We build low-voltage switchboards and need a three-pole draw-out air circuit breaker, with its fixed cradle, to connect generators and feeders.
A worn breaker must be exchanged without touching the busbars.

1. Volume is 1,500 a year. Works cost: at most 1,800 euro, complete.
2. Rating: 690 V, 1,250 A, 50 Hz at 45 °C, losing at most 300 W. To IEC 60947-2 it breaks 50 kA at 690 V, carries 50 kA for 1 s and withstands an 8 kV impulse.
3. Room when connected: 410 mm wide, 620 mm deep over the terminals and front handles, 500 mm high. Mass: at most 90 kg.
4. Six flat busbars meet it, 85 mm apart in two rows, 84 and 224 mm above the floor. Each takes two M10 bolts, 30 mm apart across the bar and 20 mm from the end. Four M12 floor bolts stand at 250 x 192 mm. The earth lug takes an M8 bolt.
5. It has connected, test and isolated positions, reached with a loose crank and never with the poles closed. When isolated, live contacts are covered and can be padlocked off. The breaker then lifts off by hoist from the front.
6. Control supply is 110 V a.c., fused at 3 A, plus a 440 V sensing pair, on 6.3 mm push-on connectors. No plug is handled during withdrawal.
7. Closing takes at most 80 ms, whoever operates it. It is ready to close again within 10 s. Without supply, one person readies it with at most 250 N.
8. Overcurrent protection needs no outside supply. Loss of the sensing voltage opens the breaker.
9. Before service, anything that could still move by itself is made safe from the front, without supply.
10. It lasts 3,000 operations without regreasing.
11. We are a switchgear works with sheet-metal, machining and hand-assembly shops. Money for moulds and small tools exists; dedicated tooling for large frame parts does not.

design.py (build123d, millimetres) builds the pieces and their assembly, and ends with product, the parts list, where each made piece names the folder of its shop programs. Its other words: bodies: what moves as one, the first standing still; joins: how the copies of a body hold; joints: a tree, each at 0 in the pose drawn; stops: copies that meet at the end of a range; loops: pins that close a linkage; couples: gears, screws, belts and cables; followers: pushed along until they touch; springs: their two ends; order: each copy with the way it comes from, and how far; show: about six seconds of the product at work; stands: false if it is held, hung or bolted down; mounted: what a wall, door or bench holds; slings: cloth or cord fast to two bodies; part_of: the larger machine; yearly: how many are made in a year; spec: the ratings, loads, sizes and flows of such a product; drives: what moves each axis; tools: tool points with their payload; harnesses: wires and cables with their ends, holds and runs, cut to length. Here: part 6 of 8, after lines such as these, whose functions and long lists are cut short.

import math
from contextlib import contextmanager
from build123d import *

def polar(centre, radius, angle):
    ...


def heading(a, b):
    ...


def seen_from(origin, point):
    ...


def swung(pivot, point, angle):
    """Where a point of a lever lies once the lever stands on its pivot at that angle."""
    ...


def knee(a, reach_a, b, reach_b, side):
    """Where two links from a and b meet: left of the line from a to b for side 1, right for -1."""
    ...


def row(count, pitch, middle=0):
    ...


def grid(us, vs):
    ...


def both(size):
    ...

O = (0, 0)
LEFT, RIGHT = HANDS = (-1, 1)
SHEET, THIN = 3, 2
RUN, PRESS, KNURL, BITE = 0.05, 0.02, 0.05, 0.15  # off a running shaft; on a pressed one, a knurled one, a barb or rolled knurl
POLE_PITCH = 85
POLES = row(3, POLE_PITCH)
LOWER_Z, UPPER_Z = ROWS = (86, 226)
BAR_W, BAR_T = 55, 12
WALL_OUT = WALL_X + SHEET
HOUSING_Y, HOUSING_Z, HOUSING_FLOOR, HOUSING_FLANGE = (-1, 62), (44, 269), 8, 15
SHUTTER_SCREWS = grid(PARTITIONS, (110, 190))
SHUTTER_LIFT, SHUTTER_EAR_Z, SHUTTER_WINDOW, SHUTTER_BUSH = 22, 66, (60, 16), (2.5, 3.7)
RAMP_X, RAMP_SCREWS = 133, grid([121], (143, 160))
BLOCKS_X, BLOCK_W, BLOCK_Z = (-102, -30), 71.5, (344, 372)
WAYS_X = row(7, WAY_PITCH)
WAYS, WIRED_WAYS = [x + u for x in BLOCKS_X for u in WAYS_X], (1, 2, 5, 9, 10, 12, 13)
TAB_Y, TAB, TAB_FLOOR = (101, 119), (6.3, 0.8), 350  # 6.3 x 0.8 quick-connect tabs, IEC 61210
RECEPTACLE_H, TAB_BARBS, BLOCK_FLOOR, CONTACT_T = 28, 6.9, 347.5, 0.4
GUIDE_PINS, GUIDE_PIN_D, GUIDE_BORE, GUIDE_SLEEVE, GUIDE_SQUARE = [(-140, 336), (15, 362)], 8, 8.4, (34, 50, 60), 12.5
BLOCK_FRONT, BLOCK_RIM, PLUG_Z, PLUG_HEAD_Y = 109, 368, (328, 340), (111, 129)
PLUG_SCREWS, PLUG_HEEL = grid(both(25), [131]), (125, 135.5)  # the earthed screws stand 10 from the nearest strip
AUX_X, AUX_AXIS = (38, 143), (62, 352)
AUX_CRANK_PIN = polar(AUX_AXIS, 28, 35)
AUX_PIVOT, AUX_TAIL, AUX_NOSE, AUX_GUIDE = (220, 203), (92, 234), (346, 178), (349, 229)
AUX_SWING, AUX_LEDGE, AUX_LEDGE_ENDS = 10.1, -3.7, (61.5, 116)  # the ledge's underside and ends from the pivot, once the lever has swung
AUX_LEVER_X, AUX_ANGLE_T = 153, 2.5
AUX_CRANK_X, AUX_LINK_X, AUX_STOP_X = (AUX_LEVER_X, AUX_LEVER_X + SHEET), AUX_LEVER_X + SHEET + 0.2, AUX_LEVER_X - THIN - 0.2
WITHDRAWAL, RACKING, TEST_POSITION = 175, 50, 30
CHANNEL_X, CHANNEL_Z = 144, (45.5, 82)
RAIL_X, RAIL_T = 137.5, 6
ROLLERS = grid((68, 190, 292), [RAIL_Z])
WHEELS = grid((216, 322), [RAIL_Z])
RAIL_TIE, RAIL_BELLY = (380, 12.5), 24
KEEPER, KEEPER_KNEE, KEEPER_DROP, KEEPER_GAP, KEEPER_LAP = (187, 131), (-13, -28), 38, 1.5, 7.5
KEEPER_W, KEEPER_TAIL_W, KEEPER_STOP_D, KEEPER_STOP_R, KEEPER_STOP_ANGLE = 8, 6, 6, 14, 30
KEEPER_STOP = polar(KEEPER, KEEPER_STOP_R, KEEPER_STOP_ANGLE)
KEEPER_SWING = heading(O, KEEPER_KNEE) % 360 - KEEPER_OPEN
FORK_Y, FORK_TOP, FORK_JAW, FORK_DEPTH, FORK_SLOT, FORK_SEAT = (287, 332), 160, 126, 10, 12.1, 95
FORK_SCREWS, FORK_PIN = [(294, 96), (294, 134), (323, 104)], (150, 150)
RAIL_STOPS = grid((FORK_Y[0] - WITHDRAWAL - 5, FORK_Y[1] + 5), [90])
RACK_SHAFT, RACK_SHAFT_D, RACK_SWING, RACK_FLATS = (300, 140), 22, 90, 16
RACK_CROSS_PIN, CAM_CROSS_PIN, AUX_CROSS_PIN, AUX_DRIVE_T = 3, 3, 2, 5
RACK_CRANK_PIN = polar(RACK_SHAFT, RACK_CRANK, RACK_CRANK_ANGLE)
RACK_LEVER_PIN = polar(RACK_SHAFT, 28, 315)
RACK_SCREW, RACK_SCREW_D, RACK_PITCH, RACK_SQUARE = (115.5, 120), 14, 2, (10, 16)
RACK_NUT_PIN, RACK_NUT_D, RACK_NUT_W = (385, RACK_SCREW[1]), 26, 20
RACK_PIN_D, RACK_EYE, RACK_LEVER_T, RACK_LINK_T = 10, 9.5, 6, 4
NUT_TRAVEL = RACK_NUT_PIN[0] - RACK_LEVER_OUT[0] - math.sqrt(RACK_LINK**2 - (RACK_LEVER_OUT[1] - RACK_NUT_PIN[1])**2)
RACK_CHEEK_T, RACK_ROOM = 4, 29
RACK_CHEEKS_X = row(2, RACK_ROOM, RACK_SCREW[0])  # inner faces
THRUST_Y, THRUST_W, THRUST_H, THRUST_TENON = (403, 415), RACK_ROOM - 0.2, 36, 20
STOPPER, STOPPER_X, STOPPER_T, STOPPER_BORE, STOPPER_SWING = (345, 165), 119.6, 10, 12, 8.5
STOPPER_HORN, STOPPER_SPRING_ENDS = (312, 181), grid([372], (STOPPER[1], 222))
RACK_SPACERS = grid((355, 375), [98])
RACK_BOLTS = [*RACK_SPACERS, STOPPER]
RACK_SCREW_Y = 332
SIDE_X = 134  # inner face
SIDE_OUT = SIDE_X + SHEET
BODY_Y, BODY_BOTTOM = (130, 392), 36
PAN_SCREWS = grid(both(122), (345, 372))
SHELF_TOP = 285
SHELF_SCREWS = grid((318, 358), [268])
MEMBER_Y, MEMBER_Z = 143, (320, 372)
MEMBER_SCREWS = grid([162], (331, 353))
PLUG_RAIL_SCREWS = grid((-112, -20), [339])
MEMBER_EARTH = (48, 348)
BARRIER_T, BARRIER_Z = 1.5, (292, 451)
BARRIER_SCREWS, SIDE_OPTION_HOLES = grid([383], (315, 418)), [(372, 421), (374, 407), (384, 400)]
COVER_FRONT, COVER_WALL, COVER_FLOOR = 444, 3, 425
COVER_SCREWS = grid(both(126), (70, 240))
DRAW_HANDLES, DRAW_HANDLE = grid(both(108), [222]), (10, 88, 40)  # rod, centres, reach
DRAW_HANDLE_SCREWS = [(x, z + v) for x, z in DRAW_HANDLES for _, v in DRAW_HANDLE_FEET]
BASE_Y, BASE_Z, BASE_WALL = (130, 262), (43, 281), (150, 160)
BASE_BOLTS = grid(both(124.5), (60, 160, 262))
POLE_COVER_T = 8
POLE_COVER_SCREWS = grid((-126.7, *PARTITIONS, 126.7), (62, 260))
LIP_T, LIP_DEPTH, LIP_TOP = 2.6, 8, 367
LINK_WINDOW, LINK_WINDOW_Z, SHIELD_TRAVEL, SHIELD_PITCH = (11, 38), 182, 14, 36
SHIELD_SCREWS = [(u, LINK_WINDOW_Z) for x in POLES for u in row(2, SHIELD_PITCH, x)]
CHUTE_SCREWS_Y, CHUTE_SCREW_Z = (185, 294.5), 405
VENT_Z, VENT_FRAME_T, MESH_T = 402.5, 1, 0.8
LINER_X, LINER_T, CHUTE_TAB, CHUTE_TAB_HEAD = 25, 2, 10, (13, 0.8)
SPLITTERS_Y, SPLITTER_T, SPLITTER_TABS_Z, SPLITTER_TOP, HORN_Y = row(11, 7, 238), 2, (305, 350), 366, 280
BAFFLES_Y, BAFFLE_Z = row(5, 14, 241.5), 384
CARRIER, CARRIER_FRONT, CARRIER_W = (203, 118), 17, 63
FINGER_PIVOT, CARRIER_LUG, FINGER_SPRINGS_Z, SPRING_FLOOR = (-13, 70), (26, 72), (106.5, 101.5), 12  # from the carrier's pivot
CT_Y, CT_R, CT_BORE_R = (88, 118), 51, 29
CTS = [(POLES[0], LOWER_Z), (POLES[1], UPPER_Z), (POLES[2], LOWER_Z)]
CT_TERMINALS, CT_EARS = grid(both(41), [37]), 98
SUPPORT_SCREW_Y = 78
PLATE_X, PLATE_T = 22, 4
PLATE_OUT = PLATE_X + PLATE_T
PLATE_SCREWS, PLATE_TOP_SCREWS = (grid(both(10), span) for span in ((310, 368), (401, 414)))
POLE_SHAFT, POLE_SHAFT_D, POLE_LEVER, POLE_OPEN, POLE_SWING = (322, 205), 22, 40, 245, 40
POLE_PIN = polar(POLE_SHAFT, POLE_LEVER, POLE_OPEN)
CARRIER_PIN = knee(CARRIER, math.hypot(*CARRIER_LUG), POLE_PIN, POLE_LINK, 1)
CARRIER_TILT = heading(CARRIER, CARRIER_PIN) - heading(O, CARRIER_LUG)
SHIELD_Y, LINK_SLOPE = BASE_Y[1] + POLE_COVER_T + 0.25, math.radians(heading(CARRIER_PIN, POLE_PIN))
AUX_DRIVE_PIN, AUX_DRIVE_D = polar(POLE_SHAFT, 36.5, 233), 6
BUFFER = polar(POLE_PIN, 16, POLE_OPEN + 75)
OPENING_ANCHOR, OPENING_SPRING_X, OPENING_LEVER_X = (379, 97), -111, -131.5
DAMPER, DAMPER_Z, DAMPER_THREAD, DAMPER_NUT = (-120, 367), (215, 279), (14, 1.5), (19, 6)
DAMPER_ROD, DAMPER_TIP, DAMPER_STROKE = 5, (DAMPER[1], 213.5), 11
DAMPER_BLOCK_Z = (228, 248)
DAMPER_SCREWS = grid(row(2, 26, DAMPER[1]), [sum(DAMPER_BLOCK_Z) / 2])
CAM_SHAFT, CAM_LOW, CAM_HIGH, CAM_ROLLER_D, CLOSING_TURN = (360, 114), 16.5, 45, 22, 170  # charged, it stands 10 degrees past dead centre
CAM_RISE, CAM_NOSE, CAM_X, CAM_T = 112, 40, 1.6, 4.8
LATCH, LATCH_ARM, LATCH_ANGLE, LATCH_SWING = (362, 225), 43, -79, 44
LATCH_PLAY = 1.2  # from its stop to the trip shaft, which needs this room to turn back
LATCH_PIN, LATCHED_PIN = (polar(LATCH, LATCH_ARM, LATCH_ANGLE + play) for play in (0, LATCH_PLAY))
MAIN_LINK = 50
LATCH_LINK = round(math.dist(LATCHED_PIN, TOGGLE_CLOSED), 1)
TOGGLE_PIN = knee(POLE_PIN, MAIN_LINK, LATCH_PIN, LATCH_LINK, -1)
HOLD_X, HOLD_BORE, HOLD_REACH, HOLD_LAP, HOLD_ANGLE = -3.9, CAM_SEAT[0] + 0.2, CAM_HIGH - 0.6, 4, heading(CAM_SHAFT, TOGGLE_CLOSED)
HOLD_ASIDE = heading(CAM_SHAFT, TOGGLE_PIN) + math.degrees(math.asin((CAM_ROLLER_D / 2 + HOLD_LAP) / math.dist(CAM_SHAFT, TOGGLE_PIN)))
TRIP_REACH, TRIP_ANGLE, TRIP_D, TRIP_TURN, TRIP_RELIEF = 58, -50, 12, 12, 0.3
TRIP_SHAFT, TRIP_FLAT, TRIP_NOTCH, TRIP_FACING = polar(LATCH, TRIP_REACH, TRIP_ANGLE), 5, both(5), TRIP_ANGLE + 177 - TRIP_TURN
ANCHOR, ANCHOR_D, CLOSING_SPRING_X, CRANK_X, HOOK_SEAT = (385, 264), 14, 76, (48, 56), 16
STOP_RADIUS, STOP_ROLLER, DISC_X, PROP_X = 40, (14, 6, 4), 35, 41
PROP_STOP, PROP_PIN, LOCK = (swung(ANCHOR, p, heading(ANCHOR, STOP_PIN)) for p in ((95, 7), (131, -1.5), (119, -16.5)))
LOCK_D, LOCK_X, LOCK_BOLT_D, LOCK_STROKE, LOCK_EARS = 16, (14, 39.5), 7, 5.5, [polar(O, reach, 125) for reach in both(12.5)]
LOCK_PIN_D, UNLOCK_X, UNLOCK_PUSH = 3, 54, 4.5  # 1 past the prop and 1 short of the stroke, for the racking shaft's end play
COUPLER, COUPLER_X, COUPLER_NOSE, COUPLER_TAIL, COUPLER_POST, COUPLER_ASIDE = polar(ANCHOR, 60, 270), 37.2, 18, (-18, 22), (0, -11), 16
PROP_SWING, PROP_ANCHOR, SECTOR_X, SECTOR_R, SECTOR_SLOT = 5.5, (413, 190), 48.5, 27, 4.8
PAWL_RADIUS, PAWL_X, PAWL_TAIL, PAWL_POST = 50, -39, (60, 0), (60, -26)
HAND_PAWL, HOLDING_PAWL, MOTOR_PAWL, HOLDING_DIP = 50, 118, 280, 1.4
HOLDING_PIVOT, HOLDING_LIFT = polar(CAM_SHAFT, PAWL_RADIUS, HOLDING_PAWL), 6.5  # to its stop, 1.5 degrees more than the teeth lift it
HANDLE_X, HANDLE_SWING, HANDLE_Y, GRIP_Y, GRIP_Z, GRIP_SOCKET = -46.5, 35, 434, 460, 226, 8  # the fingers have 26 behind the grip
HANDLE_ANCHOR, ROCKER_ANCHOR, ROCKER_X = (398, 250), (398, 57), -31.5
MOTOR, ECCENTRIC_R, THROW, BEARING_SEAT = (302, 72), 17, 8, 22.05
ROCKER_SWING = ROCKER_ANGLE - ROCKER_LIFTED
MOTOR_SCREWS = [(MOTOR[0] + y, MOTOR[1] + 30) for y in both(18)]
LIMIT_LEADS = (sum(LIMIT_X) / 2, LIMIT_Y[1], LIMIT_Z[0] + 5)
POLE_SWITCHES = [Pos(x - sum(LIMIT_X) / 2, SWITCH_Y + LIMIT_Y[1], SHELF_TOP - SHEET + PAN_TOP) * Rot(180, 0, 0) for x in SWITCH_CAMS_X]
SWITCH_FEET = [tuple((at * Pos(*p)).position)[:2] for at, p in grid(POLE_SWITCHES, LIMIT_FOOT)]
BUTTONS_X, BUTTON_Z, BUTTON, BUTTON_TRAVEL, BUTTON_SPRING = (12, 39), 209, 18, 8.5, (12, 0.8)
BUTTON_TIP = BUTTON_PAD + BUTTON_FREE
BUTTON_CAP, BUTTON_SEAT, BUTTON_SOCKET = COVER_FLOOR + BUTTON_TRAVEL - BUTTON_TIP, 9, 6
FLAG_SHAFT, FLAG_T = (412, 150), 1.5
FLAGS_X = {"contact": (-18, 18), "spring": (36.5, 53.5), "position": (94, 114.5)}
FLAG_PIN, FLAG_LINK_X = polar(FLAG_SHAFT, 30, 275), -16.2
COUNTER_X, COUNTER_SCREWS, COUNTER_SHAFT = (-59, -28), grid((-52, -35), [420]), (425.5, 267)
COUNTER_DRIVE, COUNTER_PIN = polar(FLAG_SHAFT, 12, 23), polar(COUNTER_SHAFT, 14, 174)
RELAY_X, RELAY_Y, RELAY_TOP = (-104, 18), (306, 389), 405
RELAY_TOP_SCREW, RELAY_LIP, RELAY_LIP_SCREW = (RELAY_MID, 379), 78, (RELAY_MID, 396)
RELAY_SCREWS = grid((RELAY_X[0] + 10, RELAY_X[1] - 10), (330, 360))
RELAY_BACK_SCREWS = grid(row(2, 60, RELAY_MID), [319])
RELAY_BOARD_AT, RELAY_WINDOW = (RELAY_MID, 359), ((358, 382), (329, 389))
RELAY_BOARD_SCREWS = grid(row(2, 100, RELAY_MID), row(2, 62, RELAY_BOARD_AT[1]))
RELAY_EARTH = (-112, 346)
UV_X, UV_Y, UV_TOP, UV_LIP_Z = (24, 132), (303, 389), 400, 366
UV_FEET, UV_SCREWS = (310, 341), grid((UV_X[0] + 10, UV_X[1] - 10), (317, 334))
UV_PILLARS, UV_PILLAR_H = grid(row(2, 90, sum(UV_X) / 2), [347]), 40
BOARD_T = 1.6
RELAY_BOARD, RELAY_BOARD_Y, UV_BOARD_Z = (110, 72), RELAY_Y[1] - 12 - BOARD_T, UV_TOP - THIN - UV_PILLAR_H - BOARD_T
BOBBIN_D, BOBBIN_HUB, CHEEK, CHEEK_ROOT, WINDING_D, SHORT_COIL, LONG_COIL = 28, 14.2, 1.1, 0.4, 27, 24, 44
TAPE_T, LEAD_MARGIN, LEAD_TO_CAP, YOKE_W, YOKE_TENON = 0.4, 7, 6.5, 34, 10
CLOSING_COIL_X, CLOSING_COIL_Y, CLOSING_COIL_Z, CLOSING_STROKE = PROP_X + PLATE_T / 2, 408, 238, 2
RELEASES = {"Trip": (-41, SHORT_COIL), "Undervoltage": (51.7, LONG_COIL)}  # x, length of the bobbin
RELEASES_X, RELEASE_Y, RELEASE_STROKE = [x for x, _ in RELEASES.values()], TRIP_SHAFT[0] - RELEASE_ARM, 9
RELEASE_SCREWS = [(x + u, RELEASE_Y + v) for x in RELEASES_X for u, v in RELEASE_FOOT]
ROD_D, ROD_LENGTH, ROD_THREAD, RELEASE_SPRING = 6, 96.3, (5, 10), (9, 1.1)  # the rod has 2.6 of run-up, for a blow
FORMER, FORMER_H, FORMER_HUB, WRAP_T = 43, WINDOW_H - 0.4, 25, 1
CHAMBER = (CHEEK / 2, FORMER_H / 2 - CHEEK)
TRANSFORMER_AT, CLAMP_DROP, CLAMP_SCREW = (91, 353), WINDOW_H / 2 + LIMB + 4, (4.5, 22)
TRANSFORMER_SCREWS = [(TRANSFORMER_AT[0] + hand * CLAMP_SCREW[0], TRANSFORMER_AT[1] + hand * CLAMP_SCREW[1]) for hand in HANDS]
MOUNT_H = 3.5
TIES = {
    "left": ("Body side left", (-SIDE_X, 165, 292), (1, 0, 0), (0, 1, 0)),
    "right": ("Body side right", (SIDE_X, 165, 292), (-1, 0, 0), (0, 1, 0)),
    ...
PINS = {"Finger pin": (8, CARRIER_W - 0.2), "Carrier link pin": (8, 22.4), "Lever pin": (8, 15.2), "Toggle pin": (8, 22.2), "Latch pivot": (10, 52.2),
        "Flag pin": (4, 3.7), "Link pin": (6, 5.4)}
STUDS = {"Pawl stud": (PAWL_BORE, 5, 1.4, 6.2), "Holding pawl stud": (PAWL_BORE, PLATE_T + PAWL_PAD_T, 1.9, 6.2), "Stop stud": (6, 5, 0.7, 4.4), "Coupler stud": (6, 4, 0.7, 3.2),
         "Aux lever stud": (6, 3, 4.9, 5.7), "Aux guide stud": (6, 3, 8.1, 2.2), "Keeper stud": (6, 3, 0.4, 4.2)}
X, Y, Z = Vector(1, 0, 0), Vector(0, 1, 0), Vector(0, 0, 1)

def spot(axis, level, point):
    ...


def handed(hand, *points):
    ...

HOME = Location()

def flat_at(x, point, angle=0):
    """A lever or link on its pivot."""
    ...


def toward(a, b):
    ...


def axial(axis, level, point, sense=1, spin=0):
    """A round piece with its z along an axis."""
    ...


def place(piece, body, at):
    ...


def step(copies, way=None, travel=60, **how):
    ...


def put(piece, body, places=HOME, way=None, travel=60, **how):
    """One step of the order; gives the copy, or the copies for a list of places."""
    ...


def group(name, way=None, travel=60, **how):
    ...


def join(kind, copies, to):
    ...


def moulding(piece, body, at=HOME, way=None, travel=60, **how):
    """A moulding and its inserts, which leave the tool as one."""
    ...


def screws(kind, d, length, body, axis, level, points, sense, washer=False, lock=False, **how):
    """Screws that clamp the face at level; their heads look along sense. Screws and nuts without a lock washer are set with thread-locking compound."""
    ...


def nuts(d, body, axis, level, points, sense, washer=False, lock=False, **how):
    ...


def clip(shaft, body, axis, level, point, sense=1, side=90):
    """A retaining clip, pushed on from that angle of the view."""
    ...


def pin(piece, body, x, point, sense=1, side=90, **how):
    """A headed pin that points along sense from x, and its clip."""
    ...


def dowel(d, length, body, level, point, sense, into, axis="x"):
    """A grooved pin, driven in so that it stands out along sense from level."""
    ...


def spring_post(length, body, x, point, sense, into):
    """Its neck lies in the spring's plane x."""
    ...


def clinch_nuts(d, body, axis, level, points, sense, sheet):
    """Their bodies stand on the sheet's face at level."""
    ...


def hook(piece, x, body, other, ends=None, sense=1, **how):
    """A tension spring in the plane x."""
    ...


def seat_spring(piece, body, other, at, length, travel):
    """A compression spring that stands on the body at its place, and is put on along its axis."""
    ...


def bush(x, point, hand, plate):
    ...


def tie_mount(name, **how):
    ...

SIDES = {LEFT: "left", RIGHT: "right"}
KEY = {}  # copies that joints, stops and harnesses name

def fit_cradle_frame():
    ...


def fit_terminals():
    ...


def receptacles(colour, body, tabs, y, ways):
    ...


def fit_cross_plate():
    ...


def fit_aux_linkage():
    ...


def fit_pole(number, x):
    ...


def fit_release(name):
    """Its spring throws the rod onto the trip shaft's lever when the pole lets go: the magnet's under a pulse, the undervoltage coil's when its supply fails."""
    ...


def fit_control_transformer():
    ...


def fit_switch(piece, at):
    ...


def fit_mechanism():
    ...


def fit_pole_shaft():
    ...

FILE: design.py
def fit_racking_drive():
    (middle, level), (inner, outer) = RACK_SCREW, RACK_CHEEKS_X
    links = [flat_at(x, RACK_LEVER_PIN, heading(RACK_LEVER_PIN, RACK_NUT_PIN)) for x in row(2, RACK_NUT_W + RACK_LINK_T + 0.4, middle)]
    shaft = put("Racking shaft", "racking shaft", axial("x", 0, RACK_SHAFT))
    seats = [("Position sector", SECTOR_X, 0), ("Unlocking ramp", UNLOCK_X, heading(RACK_SHAFT, LOCK) + RACK_SWING)]
    for piece, x, angle in seats + [("Racking lever", x, 0) for x in row(2, RACK_NUT_W - RACK_LEVER_T, middle)]:
        join("weld", put(piece, "racking shaft", flat_at(x, RACK_SHAFT, angle), X, 100), shaft)  # fillet on one face
    put("Inner racking cheek", "breaker", Pos(inner - RACK_CHEEK_T / 2, 0, 0), Y, 70)
    put("Racking link", "racking link", links[0], -Z, 50)
    with group("racking screw", X, 45):
        put("Racking nut", "racking nut", axial("x", middle, RACK_NUT_PIN, spin=90))
        put("Racking screw", "racking screw", axial("y", RACK_SCREW_Y, RACK_SCREW), Y, 70)
        for hand in HANDS:
            put("Thrust block", "breaker", Pos(middle, 0, level) * Rot(0, 90 - 90 * hand, 0), hand * Z, 15)
    put("Racking link", "racking link", links[1], X, 20)
    put("Racking pin", "racking shaft", axial("x", inner + 0.3, RACK_LEVER_PIN), X, 45)
    put("Cheek spacer", "breaker", [axial("x", inner, p) for p in RACK_SPACERS], X, 45)
    put("Stopper pivot", "breaker", axial("x", inner, STOPPER), X, 45)
    with group("position stopper", X, 25):
        stopper = put("Position stopper", "stopper", flat_at(STOPPER_X, STOPPER))
        spring_post(16, "stopper", middle, STOPPER_SPRING_ENDS[0], -1, stopper)
    put("Outer racking cheek", "breaker", Pos(outer + RACK_CHEEK_T / 2, 0, 0), X, 20)


def fit_damper():
    """It takes the 9 J of an opening; its nuts are set so that the pole shaft reaches its buffer before the rod bottoms."""
    put("Damper block", "breaker", HOME, X, 10)
    screws("Bolt", 6, 16, "breaker", "x", -SIDE_OUT, DAMPER_SCREWS, -1, lock=True)
    step([place(piece, body, Pos(*DAMPER)) for piece, body in (("Damper", "breaker"), ("Damper rod", "damper"))], Z, 45)
    for level, sense in zip(DAMPER_BLOCK_Z, HANDS):
        put("Damper nut", "breaker", axial("z", level, DAMPER, sense), sense * Z, 35)

def fit_keeper(hand, side):
    body, (_, _, collar, grip) = f"keeper {SIDES[hand]}", STUDS["Keeper stud"]
    join("press", put("Keeper stud", "breaker", axial("x", hand * SIDE_OUT, KEEPER, hand), hand * X, 10), side)
    KEY[body, "stop"] = dowel(KEEPER_STOP_D, 8, "breaker", hand * SIDE_X, KEEPER_STOP, hand, side)
    KEY[body] = put("Rail keeper", body, flat_at(RAIL_X if hand > 0 else -RAIL_X - PLATE_T, KEEPER), hand * X, 10)
    clip(6, "breaker", "x", hand * (SIDE_OUT + collar + grip), KEEPER, hand)


def fit_body_sides():
    for hand in HANDS:
        with group(f"body side {SIDES[hand]}", hand * X, 130):
            side = put(f"Body side {SIDES[hand]}", "breaker")
            join("weld", put("Wheel stud", "breaker", [axial("x", hand * SIDE_OUT, p, hand) for p in WHEELS], hand * X, 10), side)  # plug welds, dressed flush
            if hand == LEFT:
                join("weld", put("Opening spring stud", "breaker", axial("x", -SIDE_X, OPENING_ANCHOR), X, 10), side)  # plug weld, dressed flush
                post = dowel(8, 12, "breaker", -SIDE_OUT, BUFFER, 1, side)
                join("press", put("Opening buffer", "breaker", axial("x", -SIDE_X, BUFFER), X, 15), post)
                join("press", put("Motor stud", "breaker", [axial("x", -SIDE_OUT, p) for p in MOTOR_SCREWS], -X, 15), side)  # clinched
                fit_damper()
                step([place(piece, body, axial("x", -SIDE_X, MOTOR)) for piece, body in (("Gear motor", "breaker"), ("Gear motor shaft", "motor"))], X, 12)
                put("Motor eccentric", "motor", flat_at(-PLATE_OUT - 6.5, MOTOR), X, 20)
                tie_mount("transformers")
            else:
                spring_post(24, "breaker", RACK_SCREW[0], STOPPER_SPRING_ENDS[1], -1, side)
            bush(SIDE_X, POLE_SHAFT, hand, side)
            fit_keeper(hand, side)
            put(f"Shutter ramp {SIDES[hand]}", "breaker", HOME, -Z, 10)
            screws("Screw", 4, 8, "breaker", "z", BODY_BOTTOM + SHEET, handed(hand, *RAMP_SCREWS), 1, lock=True)  # from above, to pass over the floor bolts
            tie_mount(SIDES[hand])
        screws("Bolt", 6, 16, "breaker", "y", BODY_Y[0] - SHEET, [p for p in BASE_BOLTS if p[0] * hand > 0], -1, washer=True, lock=True)
        screws("Screw", 5, 10, "breaker", "z", BODY_BOTTOM, [p for p in PAN_SCREWS if p[0] * hand > 0], -1, lock=True)
        screws("Bolt", 6, 16, "breaker", "x", hand * SIDE_OUT, [ANCHOR], hand, lock=True)
        with group(f"racking crank {SIDES[hand]}", hand * X, 15):
            web = put("Racking crank", "racking shaft", flat_at(RAIL_X if hand > 0 else -RAIL_X - RAIL_T, RACK_SHAFT))
            KEY["crank pin", hand] = put("Racking crank pin", "racking shaft", axial("x", hand * (RAIL_X + RAIL_T), RACK_CRANK_PIN, hand), hand * X, 15)
            join("weld", KEY["crank pin", hand], web)  # plug weld, dressed flush
        dowel(RACK_CROSS_PIN, 30, "racking shaft", RACK_SHAFT[0] - 15, (hand * (RAIL_X + RAIL_T / 2), RACK_SHAFT[1]), 1, web, "y")
    screws("Bolt", 6, 40, "breaker", "x", SIDE_OUT, RACK_BOLTS, 1)
    hook("Stopper spring", RACK_SCREW[0], "stopper", "breaker", path=[[-6, 0, 0], [0, 0, 20], [0, 100, 0]])
    nuts(5, "breaker", "x", SHEET - SIDE_X, MOTOR_SCREWS, 1, washer=True, path=[[9, 0, 0], [0, 0, 10]])  # tightened last, once the bearing has lined the motor up
    with group("auxiliary drive", X, 15):
        web = put("Aux drive crank", "pole shaft", flat_at(RAIL_X + 1, POLE_SHAFT))
        dowel(AUX_DRIVE_D, 10, "pole shaft", RAIL_X + 1, AUX_DRIVE_PIN, 1, web)
    dowel(AUX_CROSS_PIN, 30, "pole shaft", POLE_SHAFT[0] - 15, (RAIL_X + RAIL_T - AUX_DRIVE_T / 2, POLE_SHAFT[1]), 1, web, "y")
    hook("Opening spring", OPENING_SPRING_X, "pole shaft", "breaker", path=[[5, 0, 0], [0, 140, 0]])


def fit_shelf():
    deck, under = Pos(0, 0, SHELF_TOP), SHELF_TOP - SHEET
    shelf = put("Shelf", "breaker", deck)
    for hand in HANDS:
        clinch_nuts(5, "breaker", "x", hand * (SIDE_X - SHEET), SHELF_SCREWS, -hand, shelf)
    clinch_nuts(5, "breaker", "z", SHELF_TOP, PLATE_TOP_SCREWS, 1, shelf)
    tie_mount("coil")
    tie_mount("shelf")
    for name in RELEASES:
        with group(f"{name.lower()} release", Z, 110):
            fit_release(name)
    with group("control transformer", Z, 10):
        fit_control_transformer()
    screws("Screw", 4, 6, "breaker", "z", under, RELEASE_SCREWS + TRANSFORMER_SCREWS, -1, lock=True)
    screws("Screw", 4, 6, "breaker", "z", SHELF_TOP, [RELAY_EARTH], 1)
    with group("overcurrent relay", Z, 130):
        face = put("Relay face", "breaker")
        join("press", put("Standoff", "breaker", [axial("y", RELAY_Y[1], p, -1) for p in RELAY_BOARD_SCREWS], Y, 15), face)  # clinched
        put("Relay board", "breaker", axial("y", RELAY_BOARD_Y, RELAY_BOARD_AT), -Y, 10)
        screws("Screw", 3, 8, "breaker", "y", RELAY_BOARD_Y, RELAY_BOARD_SCREWS, -1)
        with group("relay case", -Y, 100):
            put("Relay case", "breaker")
            put("Relay back", "breaker", HOME, -Y, 25)
            screws("Screw", 3, 8, "breaker", "y", RELAY_Y[0] + 2 * THIN, [RELAY_LIP_SCREW], 1, lock=True)
        screws("Screw", 3, 8, "breaker", "z", RELAY_TOP, [RELAY_TOP_SCREW], 1, lock=True)
    with group("undervoltage unit", Z, 80):
        case = put("Undervoltage case", "breaker")
        join("weld", put("Case foot", "breaker", HOME, -X, 10), case)  # two spot welds
        tie_mount("box")
        put("Board pillar", "breaker", [Pos(*p, UV_BOARD_Z + BOARD_T) for p in UV_PILLARS], Y)
        screws("Screw", 3, 8, "breaker", "z", UV_TOP, UV_PILLARS, 1, lock=True)
        put("Undervoltage board", "breaker", Pos(sum(UV_X) / 2, UV_PILLARS[0][1], UV_BOARD_Z), path=[[0, 0, -20], [0, 90, 0]])
        screws("Screw", 4, 8, "breaker", "z", UV_BOARD_Z, UV_PILLARS, -1)
    screws("Screw", 4, 6, "breaker", "z", under, RELAY_SCREWS + RELAY_BACK_SCREWS + UV_SCREWS, -1, lock=True)
    for hand, at in zip(HANDS, POLE_SWITCHES):
        with group(f"pole switch {SIDES[hand]}", -Z, 10):
            fit_switch("Pole switch", at)
    screws("Bolt", 4, 8, "breaker", "z", under - THIN, SWITCH_FEET, -1, washer=True, lock=True)


def fit_counter():
    step([place("Counter", "breaker", Pos(0, 0, SHELF_TOP - SHEET)), place("Counter lever", "counter lever", flat_at(0, COUNTER_SHAFT))], Y, 35)
    screws("Screw", 3, 8, "breaker", "z", SHELF_TOP, COUNTER_SCREWS, 1)
    pin("Flag pin", "counter lever", FLAGS_X["contact"][0] + PINS["Flag pin"][1], COUNTER_PIN, -1, 300, path=[[7, 0, 0], [0, 40, 0]])


def fit_cross_member():
    member = put("Cross member", "breaker")
    for hand in HANDS:
        clinch_nuts(5, "breaker", "x", hand * (SIDE_X - THIN), MEMBER_SCREWS, -hand, member)
    clinch_nuts(5, "breaker", "y", MEMBER_Y + THIN, [MEMBER_EARTH], 1, member)
    screws("Screw", 5, 8, "breaker", "y", MEMBER_Y, [MEMBER_EARTH], -1, washer=True, lock=True)
    with group("control plugs", -Y, 10):
        clinch_nuts(5, "breaker", "y", MEMBER_Y - SHEET, PLUG_RAIL_SCREWS, -1, put("Plug rail", "breaker"))
        for x in BLOCKS_X:
            put("Control plug", "breaker", Pos(x, 0, 0), Z, 30)
            with group(f"plug head {BLOCKS_X.index(x) + 1}", Z, 30):
                head = put("Plug head", "breaker", Pos(x, 0, 0))
                join("press", put("Plug strip", "breaker", [Pos(x + u, 0, 0) for u in WAYS_X], -Z, 30), head)
            put("Tapping screw", "breaker", [axial("z", PLUG_Z[0] - SHEET, (x + u, y), -1) for u, y in PLUG_SCREWS], -Z, 27)
        receptacles("Blue", "breaker", "Plug strip", TAB_Y[1], WIRED_WAYS)
    screws("Screw", 5, 8, "breaker", "y", MEMBER_Y + THIN, PLUG_RAIL_SCREWS, 1, lock=True)
    for point, (seat, back) in zip(GUIDE_PINS, ((MEMBER_Y - SHEET, MEMBER_Y), (MEMBER_Y, MEMBER_Y + THIN))):
        guide = put("Guide pin", "breaker", axial("y", seat, point, -1), -Y, 15)
        nuts(6, "breaker", "y", back, [point], 1, washer=True)
    join("glue", put("Guide sleeve", "breaker", axial("y", MEMBER_Y, GUIDE_PINS[1], -1), -Y, 130), guide)  # retaining compound


def fit_transformers():
    for number, (x, z) in enumerate(CTS, 1):
        at = Pos(x, 0, z)
        with group(f"current transformer {number}", -Y, 90):
            case = moulding("CT case", "breaker", at)
            with group(f"wound core {number}", Y, 35):
                core = put("CT core", "breaker", at)
                winding = put("CT winding", "breaker", at, in_place="wound")
            join("glue", [case, winding], put("CT potting", "breaker", at, in_place="poured"))  # potted
            join("glue", core, winding)  # potted
            screws("Screw", 4, 6, "breaker", "y", CT_Y[0], [(x + u, z + v) for u, v in CT_TERMINALS], -1)
    moulding("Blade support", "breaker", HOME, -Y)
    screws("Screw", 5, 20, "breaker", "z", UPPER_Z + BAR_T / 2, grid(POLES, [SUPPORT_SCREW_Y]), 1, washer=True, lock=True)


def fit_chute(number, x):
    with group(f"splitter stack {number}", Z, 100):
        liners = [put("Chute liner", "breaker", Pos(x - LINER_X - LINER_T / 2, 0, 0))]
        plates = put("Splitter plate", "breaker", [Pos(x, y, 0) for y in SPLITTERS_Y], X, 10)
        horn = put("Arc horn", "breaker", Pos(x, 0, 0), X, 10)
        put("Chute baffle", "breaker", [Pos(x, y, 0) for y in BAFFLES_Y], X, 10)
        liners += [put("Chute liner", "breaker", Pos(x + LINER_X + LINER_T / 2, 0, 0), X, 10)]
        for liner in liners:
            join("stake", [*plates, horn], liner)
    put("Vent mesh", "breaker", Pos(x, 0, VENT_Z - VENT_FRAME_T - MESH_T), Z, 10)
    put("Vent frame", "breaker", Pos(x, 0, VENT_Z - VENT_FRAME_T), Z, 10)
    put("Chute cap", "breaker", Pos(x, 0, 0), Z, 45)
    screws("Screw", 5, 45, "breaker", "z", CHUTE_SCREW_Z, grid([x], CHUTE_SCREWS_Y), 1, washer=True, lock=True)


def fit_covers():
    with group("front cover", Y):
        put("Front cover", "breaker")
        put("Draw handle", "breaker", [Pos(x, COVER_FRONT, z) for x, z in DRAW_HANDLES], Y, 10)
        screws("Screw", 5, 12, "breaker", "y", COVER_FRONT - COVER_WALL, DRAW_HANDLE_SCREWS, -1, washer=True)
        for piece, x in zip(("Open button", "Close button"), BUTTONS_X):
            body, point = piece.lower(), (x, BUTTON_Z)
            seat_spring("Button spring", "breaker", body, axial("y", COVER_FLOOR, point), BUTTON_TRAVEL + BUTTON_SEAT, 25)
            with group(body, Y, 45):
                cap = put(piece, body, axial("y", BUTTON_TIP + BUTTON_CAP, point))
                join("press", put("Button stem", body, axial("y", BUTTON_TIP, point), -Y, 15), cap)
            KEY[body] = clip(8, body, "y", COVER_FLOOR - COVER_WALL, point, -1)
    screws("Screw", 4, 8, "breaker", "y", BODY_Y[1] + COVER_WALL, COVER_SCREWS, 1, lock=True)
    put("Handle grip", "handle", Pos(HANDLE_X + 3, GRIP_Y, GRIP_Z), path=[[0, 0, 19.3], [0, 30, 0]])
    screws("Screw", 3, 12, "handle", "y", GRIP_Y + 8.4, [(HANDLE_X + 3, GRIP_Z)], 1)
    put("Front barrier", "breaker", HOME, Y, 30)
    for hand in HANDS:
        screws("Screw", 4, 6, "breaker", "x", hand * (SIDE_OUT + BARRIER_T), BARRIER_SCREWS, hand, lock=True)


def fit_rails():
    for hand in HANDS:
        put("Body wheel", "breaker", [axial("x", hand * (SIDE_OUT + 0.2), p, hand) for p in WHEELS], hand * X, 15)
        with group(f"slide rail {SIDES[hand]}", hand * X, 15):
            rail = put("Slide rail", "rails", Pos(RAIL_X if hand > 0 else -RAIL_X - RAIL_T, 0, 0))
            put("Rail roller", "rails", [axial("x", hand * (RAIL_X + RAIL_T + 0.3), p, hand) for p in ROLLERS], hand * X, 10)
            join("press", put("Roller stud", "rails", [axial("x", hand * (RAIL_X + RAIL_T), p, hand) for p in ROLLERS], hand * X, 20), rail)
        for point in WHEELS:
            clip(12, "breaker", "x", hand * (SIDE_OUT + RAIL_T + 0.8), point, hand)
    put("Rail tie", "rails", axial("x", -RAIL_X, RAIL_TIE), -Z, 20)
    for hand in HANDS:
        screws("Bolt", 6, 16, "rails", "x", hand * (RAIL_X + RAIL_T), [RAIL_TIE], hand, lock=True)
        KEY["rail stops", hand] = screws("Cap screw", 6, 6, "rails", "x", hand * (RAIL_X + RAIL_T), RAIL_STOPS, hand)


fit_cradle_frame()
fit_terminals()
fit_cross_plate()
fit_aux_linkage()
with group("breaker body", Y, 420):
    moulding("Pole base", "breaker")
    for pole in enumerate(POLES, 1):
        fit_pole(*pole)
    moulding("Pole cover", "breaker", HOME, path=[(LIP_DEPTH + 0.5) * Y, 70 * toward(CARRIER_PIN, POLE_PIN)])
    screws("Screw", 5, 20, "breaker", "y", BASE_Y[1] + POLE_COVER_T, POLE_COVER_SCREWS, 1, washer=True, lock=True)
    for number, x in enumerate(POLES, 1):
        put("Gas shield", f"shield {number}", Pos(x, SHIELD_Y, 0), toward(CARRIER_PIN, POLE_PIN), 50)
    put("Shutter bush", "breaker", [axial("y", BASE_Y[1] + POLE_COVER_T, p) for p in SHIELD_SCREWS], Y, 10)
    screws("Screw", 4, 10, "breaker", "y", BASE_Y[1] + POLE_COVER_T + SHUTTER_BUSH[1], SHIELD_SCREWS, 1)
    tie_mount("motor")
    tie_mount("lock")
    fit_pole_shaft()
    for hand in HANDS:
        put("Half bearing", "breaker", [flat_at(x, POLE_SHAFT, 90 - 90 * hand) for x in both(PLATE_X + PLATE_T / 2)], hand * Z, 15)
    with group("mechanism", Y, 80):
        fit_mechanism()
    put("Main pin spacer", "pole shaft", axial("x", -14.5, POLE_PIN), path=[[0, -22, 0], [0, 0, -50], [-150, 0, 0]])
    put("Main pin", "pole shaft", axial("x", FLAG_LINK_X, POLE_PIN), path=[[-32, 0, 0], [0, 0, -40], [-130, 0, 0]])
    clip(8, "pole shaft", "x", 11, POLE_PIN, 1, 180)
    for hand in HANDS:
        pin("Lever pin", "pole shaft", hand * (POLE_PITCH - 7.5), POLE_PIN, hand, 270, path=[[-19 * hand, 0, 0], [0, 0, -40], [90 * hand, 0, 0]])
    with group("racking drive", path=[[17, 0, 0], [0, 0, -11], [283, 0, 0]]):
        fit_racking_drive()
    fit_body_sides()
    with group("shelf", Z, 200):
        fit_shelf()
    tie_mount("relay", path=[[5, 0, 0], [0, 0, 160]])
    with group("cross member", -Y, 60):
        fit_cross_member()
    for hand in HANDS:
        screws("Screw", 5, 10, "breaker", "x", hand * SIDE_OUT, SHELF_SCREWS + MEMBER_SCREWS, hand, lock=True)
    screws("Bolt", 5, 10, "breaker", "z", SHELF_TOP - SHEET - PLATE_T, PLATE_TOP_SCREWS, -1, lock=True, path=[[0, 0, -11], [0, 45, 0]])
    fit_counter()
    fit_transformers()
    for pole in enumerate(POLES, 1):
        fit_chute(*pole)
    fit_covers()
    fit_rails()
    for hand in HANDS:  # the forks go in on the crank pins, which line them up
        jaw = put(f"Fork {SIDES[hand]}", "cradle", HOME, hand * X, 20)
    dowel(6, 45, "cradle", FORK_Y[0] + 9, FORK_PIN, -1, jaw, "y")  # coding pin: it bars a body of another rating
for hand in HANDS:
    screws("Bolt", 6, 16, "cradle", "x", hand * WALL_OUT, FORK_SCREWS, hand, lock=True)

# ---------------------------------------------------------------- Motion

JOINTS, LOOPS, FOLLOWERS = [], [], []


def hinge(name, on, x, point, limits=None, sense=1, **more):
    JOINTS.append({"name": name, "type": "hinge", "on": on, "moves": name, "at": spot("x", x, point), "axis": sense * X, **({"range": limits} if limits else {}), **more})


def slide(name, on, at, way, limits, **more):
    JOINTS.append({"name": name, "type": "slide", "on": on, "moves": name, "at": at, "axis": way, "range": limits, **more})


def loop(first, second, x, point, slot=None):
    LOOPS.append({"between": [first, second], "at": spot("x", x, point), "axis": X, **({} if slot is None else {"type": "slot", "along": spot("x", 0, polar(O, 1, slot))})})


def follows(joint, copy, *pushers):
    """Its spring or weight takes the joint back until the copy meets one of the pushers."""
    FOLLOWERS.append({"joint": joint, "between": [copy, *pushers], "toward": -1})


def poles(swing, latch=0):
    """Pole shaft and latch, and the auxiliary lever that the pole shaft's pin lifts."""
    lifter = swung(POLE_SHAFT, seen_from(POLE_SHAFT, AUX_DRIVE_PIN), -swing)
    lift = max(0, AUX_SWING + heading(AUX_PIVOT, lifter) + math.degrees(math.asin((AUX_DRIVE_D / 2 - AUX_LEDGE) / math.dist(AUX_PIVOT, lifter))))
    return {"pole shaft": round(swing, 1), "latch": round(latch, 1), "aux lever": round(lift, 2)}


def propped(centre, radius):
    """The latched toggle's roller stands on a circle."""
    roller = knee(centre, radius + CAM_ROLLER_D / 2, LATCHED_PIN, LATCH_LINK, 1)
    swing = POLE_OPEN - heading(POLE_SHAFT, knee(POLE_SHAFT, POLE_LEVER, roller, MAIN_LINK, -1)) % 360
    return poles(max(0, min(swing, POLE_SWING)), LATCH_PLAY)


def closing(turn):
    """The cam lifts the toggle's roller; the poles fly a little ahead of it."""
    return {"cam shaft": turn, **propped(polar(CAM_SHAFT, (CAM_LOW - CAM_HIGH) / 2, CAM_RISE - turn), (CAM_LOW + CAM_HIGH) / 2 + 0.4)}


def opening(swing):
    """The freed latch gives way, the roller runs off the holding prop, and the reset leaves lift the releases' plungers."""
    roller = knee(polar(POLE_SHAFT, POLE_LEVER, POLE_OPEN - swing), MAIN_LINK, CAM_SHAFT, CAM_HIGH + CAM_ROLLER_D / 2 + 0.2, 1)
    drop = min(RELEASE_STROKE, round(polar(O, RELEASE_Y - POLE_SHAFT[0] - ROD_D / 2, swing)[1], 1))
    return {**poles(swing, heading(LATCH, knee(LATCH, LATCH_ARM, roller, LATCH_LINK, 1)) - LATCH_ANGLE), **dict.fromkeys(RELEASE_PLUNGERS, drop)}


RELEASE_PLUNGERS = [f"{name.lower()} plunger" for name in RELEASES]
CLOSED, HELD = poles(POLE_SWING, LATCH_PLAY), propped(CAM_SHAFT, HOLD_REACH + RUN)
LIVE = {"lock bolt": LOCK_STROKE}  # the sensing supply is there
FIRED = {**LIVE, "close button": BUTTON_TRAVEL}
RACK_TURN = NUT_TRAVEL / RACK_PITCH * 360
UNBARRED = {"stopper": STOPPER_SWING, "lock bolt": UNLOCK_PUSH}
slide("withdrawal", "cradle", spot("x", CHANNEL_X + 5, ROLLERS[1]), Y, [0, WITHDRAWAL], moves="rails", after={**UNBARRED, "racking screw": RACK_TURN})
slide("racking", "rails", spot("x", RAIL_X + 3, WHEELS[0]), Y, [0, RACKING], moves="breaker")
JOINTS.append({"name": "racking screw", "type": "hinge", "on": "breaker", "moves": "racking screw", "at": spot("y", THRUST_Y[1], RACK_SCREW), "axis": Y, "range": [0, RACK_TURN],
               "after": UNBARRED})
hinge("stopper", "breaker", STOPPER_X + STOPPER_T / 2, STOPPER, [0, STOPPER_SWING], -1)
slide("racking nut", "breaker", spot("y", RACK_NUT_PIN[0], RACK_SCREW), Y, [-NUT_TRAVEL, 0])
hinge("racking shaft", "breaker", SIDE_X, RACK_SHAFT)
hinge("racking link", "racking shaft", RACK_SCREW[0], RACK_LEVER_PIN)
loop("racking link", "racking nut", RACK_SCREW[0], RACK_NUT_PIN)
hinge("position flag", "breaker", FLAGS_X["position"][0], FLAG_SHAFT)
loop("position flag", "racking nut", FLAGS_X["position"][0], RACK_NUT_PIN, heading(FLAG_SHAFT, RACK_NUT_PIN))
FOLLOWERS.append({"joint": "racking", "between": [KEY["crank pin", RIGHT], "Fork right-1"], "pushed": True})
KEEPERS = [f"keeper {side}" for side in SIDES.values()]
for keeper, hand in zip(KEEPERS, HANDS):
    hinge(keeper, "breaker", hand * (RAIL_X + PLATE_T / 2), KEEPER, [0, KEEPER_SWING], -1)
slide("shutter", "cradle", spot("y", HOUSING_Y[1] + 3, SHUTTER_SCREWS[0]), Z, [-SHUTTER_LIFT, 0])
follows("shutter", "Shutter-1", "Shutter ramp left-1")

# The pawls wind the cam shaft on and the springs throw it; its cam pushes the toggle, and the pole shaft's pin the auxiliary lever.
hinge("cam shaft", "breaker", PLATE_X, CAM_SHAFT, sense=-1, after={"open button": BUTTON_TRAVEL, "pole shaft": 0, "latch": LATCH_SWING, **FIRED},
      holds_by=["Stop roller-1", "Closing prop-1"])
hinge("handle", "breaker", HANDLE_X + 3, CAM_SHAFT, [0, HANDLE_SWING], -1)
hinge("motor", "breaker", -PLATE_X, MOTOR)
hinge("rocker", "breaker", ROCKER_X + 2, CAM_SHAFT, [0, math.ceil(ROCKER_SWING)], -1)
follows("rocker", "Motor rocker-1", "Motor eccentric-1")
for pawl, carrier, angle in (("hand pawl", "handle", HAND_PAWL), ("motor pawl", "rocker", MOTOR_PAWL), ("holding pawl", "breaker", HOLDING_PAWL)):
    hinge(pawl, carrier, PAWL_X + 3, polar(CAM_SHAFT, PAWL_RADIUS, angle), [-4.5, HOLDING_LIFT if angle == HOLDING_PAWL else 8])
    follows(pawl, KEY[pawl], "Ratchet wheel-1")
hinge("spring flag", "breaker", FLAGS_X["spring"][0], FLAG_SHAFT, [-1, 25])
follows("spring flag", "Spring flag-1", "Stop disc-1")
for button, x in zip(("open button", "close button"), BUTTONS_X):
    slide(button, "breaker", spot("y", COVER_FLOOR, (x, BUTTON_Z)), -Y, [0, BUTTON_TRAVEL], **({"after": LIVE} if button == "close button" else {}))
hinge("prop", "breaker", PROP_X + 2, ANCHOR, [0, PROP_SWING], -1, after=LIVE)
follows("prop", "Closing coupler-1", "Button stem-2")  # the closing coil's pin also turns it, and needs no button
hinge("coupler", "prop", COUPLER_X + SHEET / 2, COUPLER, [0, 2 * COUPLER_ASIDE], -1)
follows("coupler", "Closing coupler-1", "Coupler cam-1")
slide("lock bolt", "breaker", spot("x", LOCK_X[1], LOCK), -X, [0, LOCK_STROKE])
hinge("trip shaft", "breaker", PLATE_X, TRIP_SHAFT, [0, TRIP_TURN + 1.5])
follows("trip shaft", "Trip lever-1", "Button stem-1")  # the rod of either release also turns it, by its release lever
slide("closing plunger", "breaker", spot("y", CLOSING_COIL_Y, (CLOSING_COIL_X, CLOSING_COIL_Z)), -Y, [0, CLOSING_STROKE], after=FIRED)
for plunger, x in zip(RELEASE_PLUNGERS, RELEASES_X):
    slide(plunger, "breaker", (x, RELEASE_Y, SHELF_TOP), -Z, [0, RELEASE_STROKE], after={"open button": BUTTON_TRAVEL, **CLOSED})

hinge("latch", "breaker", 0, LATCH, [0, LATCH_SWING], after={"open button": BUTTON_TRAVEL, "pole shaft": 0})
hinge("pole shaft", "breaker", SIDE_X, POLE_SHAFT, [0, POLE_SWING], -1, after={"latch": LATCH_PLAY, "aux lever": CLOSED["aux lever"]})
hinge("main link", "pole shaft", 9.5, POLE_PIN)
hinge("latch link", "latch", 6, LATCH_PIN)
loop("main link", "latch link", 9.5, TOGGLE_PIN)
hinge("holding prop", "breaker", HOLD_X + SHEET / 2, CAM_SHAFT, [HOLD_ANGLE - HOLD_ASIDE, 1])
follows("holding prop", "Holding prop-1", "Cam roller-1")

slide("damper", "breaker", (*DAMPER, DAMPER_Z[0] + 5), Z, [-DAMPER_STROKE, 0])
follows("damper", "Damper rod-1", "Damper lever-1")
hinge("contact flag", "breaker", FLAGS_X["contact"][0], FLAG_SHAFT)
hinge("flag link", "pole shaft", -15.5, POLE_PIN)
loop("flag link", "contact flag", -15.5, FLAG_PIN)
hinge("counter lever", "breaker", COUNTER_X[1], COUNTER_SHAFT)
hinge("counter link", "contact flag", FLAG_LINK_X + FLAG_T / 2, COUNTER_DRIVE)
loop("counter link", "counter lever", FLAG_LINK_X + FLAG_T / 2, COUNTER_PIN)
for number, x in enumerate(POLES, 1):
    hinge(f"carrier {number}", "breaker", x + 26, CARRIER)
    hinge(f"pole link {number}", f"carrier {number}", x, CARRIER_PIN)
    loop(f"pole link {number}", "pole shaft", x, POLE_PIN)
    slide(f"shield {number}", "breaker", (x + SHIELD_PITCH / 2, SHIELD_Y + 1, LINK_WINDOW_Z), Z, [0, SHIELD_TRAVEL])
    FOLLOWERS.append({"joint": f"shield {number}", "between": [f"Gas shield-{number}", f"Pole link-{number}"], "pushed": True})
    # Each of the eight main fingers rocks by itself
    for fingers, tip in ((f"main fingers {number}", "Fixed main tip"), (f"arcing finger {number}", "Fixed arcing tip")):
        hinge(fingers, f"carrier {number}", x, swung(CARRIER, FINGER_PIVOT, CARRIER_TILT), [0, 6.2], -1)
        follows(fingers, KEY[fingers], f"{tip}-{number}")

hinge("aux lever", "cradle", AUX_LEVER_X, AUX_PIVOT, [0, CLOSED["aux lever"]])
hinge("aux rotor", "cradle", AUX_X[1], AUX_AXIS)
hinge("aux link", "aux lever", AUX_LINK_X + 1, AUX_TAIL)
loop("aux link", "aux rotor", AUX_LINK_X + 1, AUX_CRANK_PIN)
hinge("aux stop link", "cradle", AUX_STOP_X + 1, AUX_GUIDE)
loop("aux stop link", "aux lever", AUX_STOP_X + 1, AUX_NOSE, heading(AUX_NOSE, AUX_GUIDE))


# ---------------------------------------------------------------- Wiring


WIRE, WIRE_D = "1 mm2 grey", 2.6
FEED, RETURN = "1 mm2 red", "1 mm2 black"  # the coils' own leads


def tie(name, wires):
    _, at, face, along = TIES[name]
    return {"tie": KEY["tie", name], "at": Vector(at) + Vector(face) * (MOUNT_H + 0.6 * WIRE_D * math.sqrt(wires) + 0.2), "along": along}


def branch(at, along):
    return {"at": at, "along": along, "body": "breaker"}


def end(copy, by, at, out, across, pitch=4):
    return {"on": copy, "by": by, "at": at, "out": out, "row": across, "pitch": pitch}


def socket(board, ref):
    return {"board": f"{board} board-1", "ref": ref, "keyed": "its leads reach no other socket"}


def dressed(*via):
    return {"via": via, "cover": "white ties", "dressed": True}


def harness(name, after, ends, holds, runs, wires):
    return {"name": name, "after": after, "ends": ends, "holds": holds, "runs": runs,
            "wires": [[net, a, b, *(wire or [WIRE]), amps] for net, a, b, amps, *wire in wires]}


def plug_harness(hand, arches, ends, holds, runs, wires):
    """Its leads arch from the ways of one plug head, each through a marker sleeve, to the knot beside it."""
    for k, (way, length) in enumerate(arches.items(), 1):
        x, tab_end, marker = WAYS[way - 1], f"way {way}", f"marker {way}"
        ends[tab_end] = {"on": f"Plug strip-{way}", "drawn": f"Blue receptacle-{WIRED_WAYS.index(way - 1) + 1}", "by": "spade 6.3",
                         "at": (x, TAB_Y[1], TAB_FLOOR + RECEPTACLE_H), "out": Z}
        holds[marker] = branch((x + 10 * hand, TAB_Y[1] + 2 * (-1)**k, TAB_FLOOR + RECEPTACLE_H + 11), (3 * hand, 0, 1))
        runs += [{"via": [tab_end, 16.5, marker], "cover": "yellow sleeve"}, [marker, length, "knot"]]
    return harness(f"Control {SIDES[hand]}", "Chute cap-3", ends, holds, runs, wires)


def ct_lug(number, mark, out):
    (x, z), (u, v) = CTS[number - 1], CT_TERMINALS["lk".index(mark)]
    return {"on": f"CT case-{number}", "by": "ring M4", "at": (x + u, CT_Y[0], z + v), "out": out, "row": -Y}


def ct_tail(number, mark):
    """An end of the winding leaves the potting and passes over the case's rim to its terminal."""
    (x, z), hand = CTS[number - 1], HANDS["lk".index(mark)]
    ends = {"winding": end(f"CT potting-{number}", "mould", (x + hand * 29, CT_Y[1], z + 29), Y, X), "lug": ct_lug(number, mark, (-hand, 0, 1))}
    run = ["winding", 70, *[(x + hand * 29, y, z + rise) for y, rise in ((125, 36), (120, 48), (94, 51))], "lug"]
    net = f"CT{number}" if mark == "k" else "STAR"
    return harness(f"Winding end {number}{mark}", f"CT potting-{number}", ends, {}, [run], [(net, "winding.1", "lug.1", 5, "0.75 mm2 green")])


def lead_level(length):
    return THIN + length - LEAD_TO_CAP


def release_leads(name):
    x, length = RELEASES[name]
    return end(f"{name} winding-1", "lead", (x, RELEASE_Y - WINDING_D / 2, SHELF_TOP + lead_level(length)), -Y, X)


def switch_leads(copy, at):
    return end(copy, "lead", (at * Pos(LIMIT_LEADS)).position, Plane(at).y_dir, X)


def transformer_leads(piece, hand):
    x, y = TRANSFORMER_AT
    return end(f"{piece}-1", "lead", (x + hand * (FORMER / 2 - 2), y - 7, SHELF_TOP + CLAMP_DROP + hand * sum(CHAMBER) / 2), hand * X, Y, 8)


HARNESSES = [
    plug_harness(
        LEFT, {2: 22, 3: 30, 6: 61},
        {"motor": end("Gear motor-1", "lead", spot("x", -90, polar(MOTOR, 25, 120)), spot("x", 0, polar(O, 1, 120)), X),
         "limit": switch_leads("Limit switch-1", HOME), "make": switch_leads("Pole switch-1", POLE_SWITCHES[0]), "relay": socket("Relay", "J2")},
        {"knot": branch((-143, 122, 374), -Z), "side": tie("left", 3), "fork": branch((-128.5, 268, 292), Y), "cover": tie("motor", 2),
         "drop": branch((-114, 284, 259), (3, 0, -1)), "low": branch((-80, 277, 135), (-1, 0, -1)), "pan": tie("limit", 2)},
        [dressed("knot", 133, (-153, 124, 335), (-146, 120, 310), (-128, 120, 294), "side", 103, "fork"),
         dressed("fork", 58, (-128.5, 288, 290), (-127, 286, 264), "drop"), ["drop", 36, "make"],
         dressed("drop", 100, (-54, 278, 241), "cover", 80, (-52, 277, 155), "low"), ["low", 47, "motor"],
         dressed("low", 148, (-104, 280, 114), (-106, 318, 106), (-102, 335, 80), (-97, 334, 48), "pan", 102, (-97, 394, 50), (-72, 404, 64), "limit"),
         dressed("fork", 145, (-128.5, 305, 295), (-124, 350, 298), (-122, 371, 310), (-122, 371, 338), "relay")],
        [("CHARGE", "way 2.1", "limit.1", 1), ("MOTOR", "limit.2", "motor.1", 1), ("COMMON", "way 3.1", "relay.2", 1.1), ("COMMON", "relay.2", "motor.2", 1),
         ("OPEN COMMAND", "way 6.1", "make.1", 0.1), ("OPEN", "make.2", "relay.1", 0.1)]),
    plug_harness(
        RIGHT, {10: 65, 11: 53, 13: 34, 14: 25},
        {"primary": transformer_leads("Primary winding", RIGHT), "board": socket("Undervoltage", "J3"),
         "coil": end("Closing winding-1", "lead", (CLOSING_COIL_X, CLOSING_COIL_Y + lead_level(SHORT_COIL), CLOSING_COIL_Z + WINDING_D / 2), Z, X),
         "break": switch_leads("Pole switch-2", POLE_SWITCHES[1])},
        {"knot": branch((25, 121, 371), (1, 0, -2)), "side": tie("right", 4), "fork": branch((128.5, 268, 292), Y), "box": branch((121, 328, 299), Y),
         "drop": branch((127, 288, 272), -Z), "shelf": tie("coil", 2), "wall": tie("box", 5)},
        [dressed("knot", 163, (36, 124, 340), (60, 130, 310), (122, 138, 294), "side", 103, "fork"),
         dressed("fork", 62, (128, 298, 295), (121, 316, 299), "box"), ["box", 46, (124, 344, 311), "primary"],
         dressed("box", 53, (124, 358, 300), "wall", 114, (124, 386, 332), (121, 387.5, 362), (110, 382, 386), (92, 375, 392), "board"),
         dressed("fork", 36, (128.5, 288, 291), "drop"), ["drop", 95, (116, 286, 254), (82, 284, 262), "break"],
         dressed("drop", 89, (126, 290, 254), (118, 308, 254), (110, 330, 273), "shelf", 138, (110, 414, 275), (60, 428, 272), "coil")],
        [("UV1", "way 11.1", "primary.1", 0.1), ("UV2", "way 13.1", "primary.2", 0.1), ("CLOSE", "way 10.1", "board.1", 2), ("RETURN", "way 14.1", "board.2", 2),
         ("RETURN", "board.2", "break.1", 2), ("SWITCHED", "break.2", "board.5", 2), ("PULL+", "board.3", "coil.1", 2, FEED), ("PULL-", "board.4", "coil.2", 2, RETURN)]),
    harness(
        "Transformer leads", "Chute cap-3",
        {**{f"ct {n}{mark}": ct_lug(n, mark, -X if n == 2 else Z) for n, mark in grid((1, 2, 3), "lk")}, "relay": socket("Relay", "J1"),
         "earth": {"on": "Shelf-1", "by": "ring M4", "at": (*RELAY_EARTH, SHELF_TOP), "out": -Y, "row": Z}},
        {"right": branch((20, 104, 156), -X), "middle": branch((-68, 104, 156), -X), "left": branch((-123, 104, 190), Z), "upper": branch((-80, 82, 256), -X),
         "top": branch((-124, 106, 280), Z), "side": tie("transformers", 4), "front": tie("relay", 4),
         "marker": branch((-123, 369, 384), -Z), "sleeve": branch((10, 84, 261), -X)},
        [["ct 3k", 130, (110, 100, 156), "right"], ["ct 3l", 41, "right"], dressed("right", 88, "middle"), ["ct 1k", 41, "middle"],
         dressed("middle", 82, (-120, 104, 158), "left"), ["ct 1l", 65, "left"], dressed("left", 90, "top"),
         {"via": ["ct 2k", 21, "sleeve"], "cover": "orange sleeve"}, ["sleeve", 96, (-30, 80, 252), "upper"],
         {"via": ["ct 2l", 31, "upper"], "cover": "orange sleeve"}, dressed("upper", 70, (-118, 88, 256), "top"),
         dressed("top", 70, (-125, 112, 307), "side", 170, (-128, 185, 309), (-128, 295, 311), "front"),
         dressed("front", 133, (-127, 348, 314), (-128, 348, 398), (-123, 369, 398), "marker"), {"via": ["marker", 25, "relay"], "cover": "yellow sleeve"},
         ["relay", 130, (-117, 358, 350), (-113, 322, 322), (-112, 316, 296), "earth"]],
        [*[(f"CT{n}", f"ct {n}k.1", f"relay.{2 * n - 1}", 5) for n in (1, 2, 3)], ("STAR", "ct 3l.1", "ct 1l.1", 5), ("STAR", "ct 1l.1", "ct 2l.1", 5),
         ("STAR>PE", "ct 2l.1", "relay.2", 5), ("PE", "relay.6", "earth.1", 0, "1.5 mm2 green-yellow")]),
    *[ct_tail(number, mark) for number, mark in grid((1, 2, 3), "lk")],
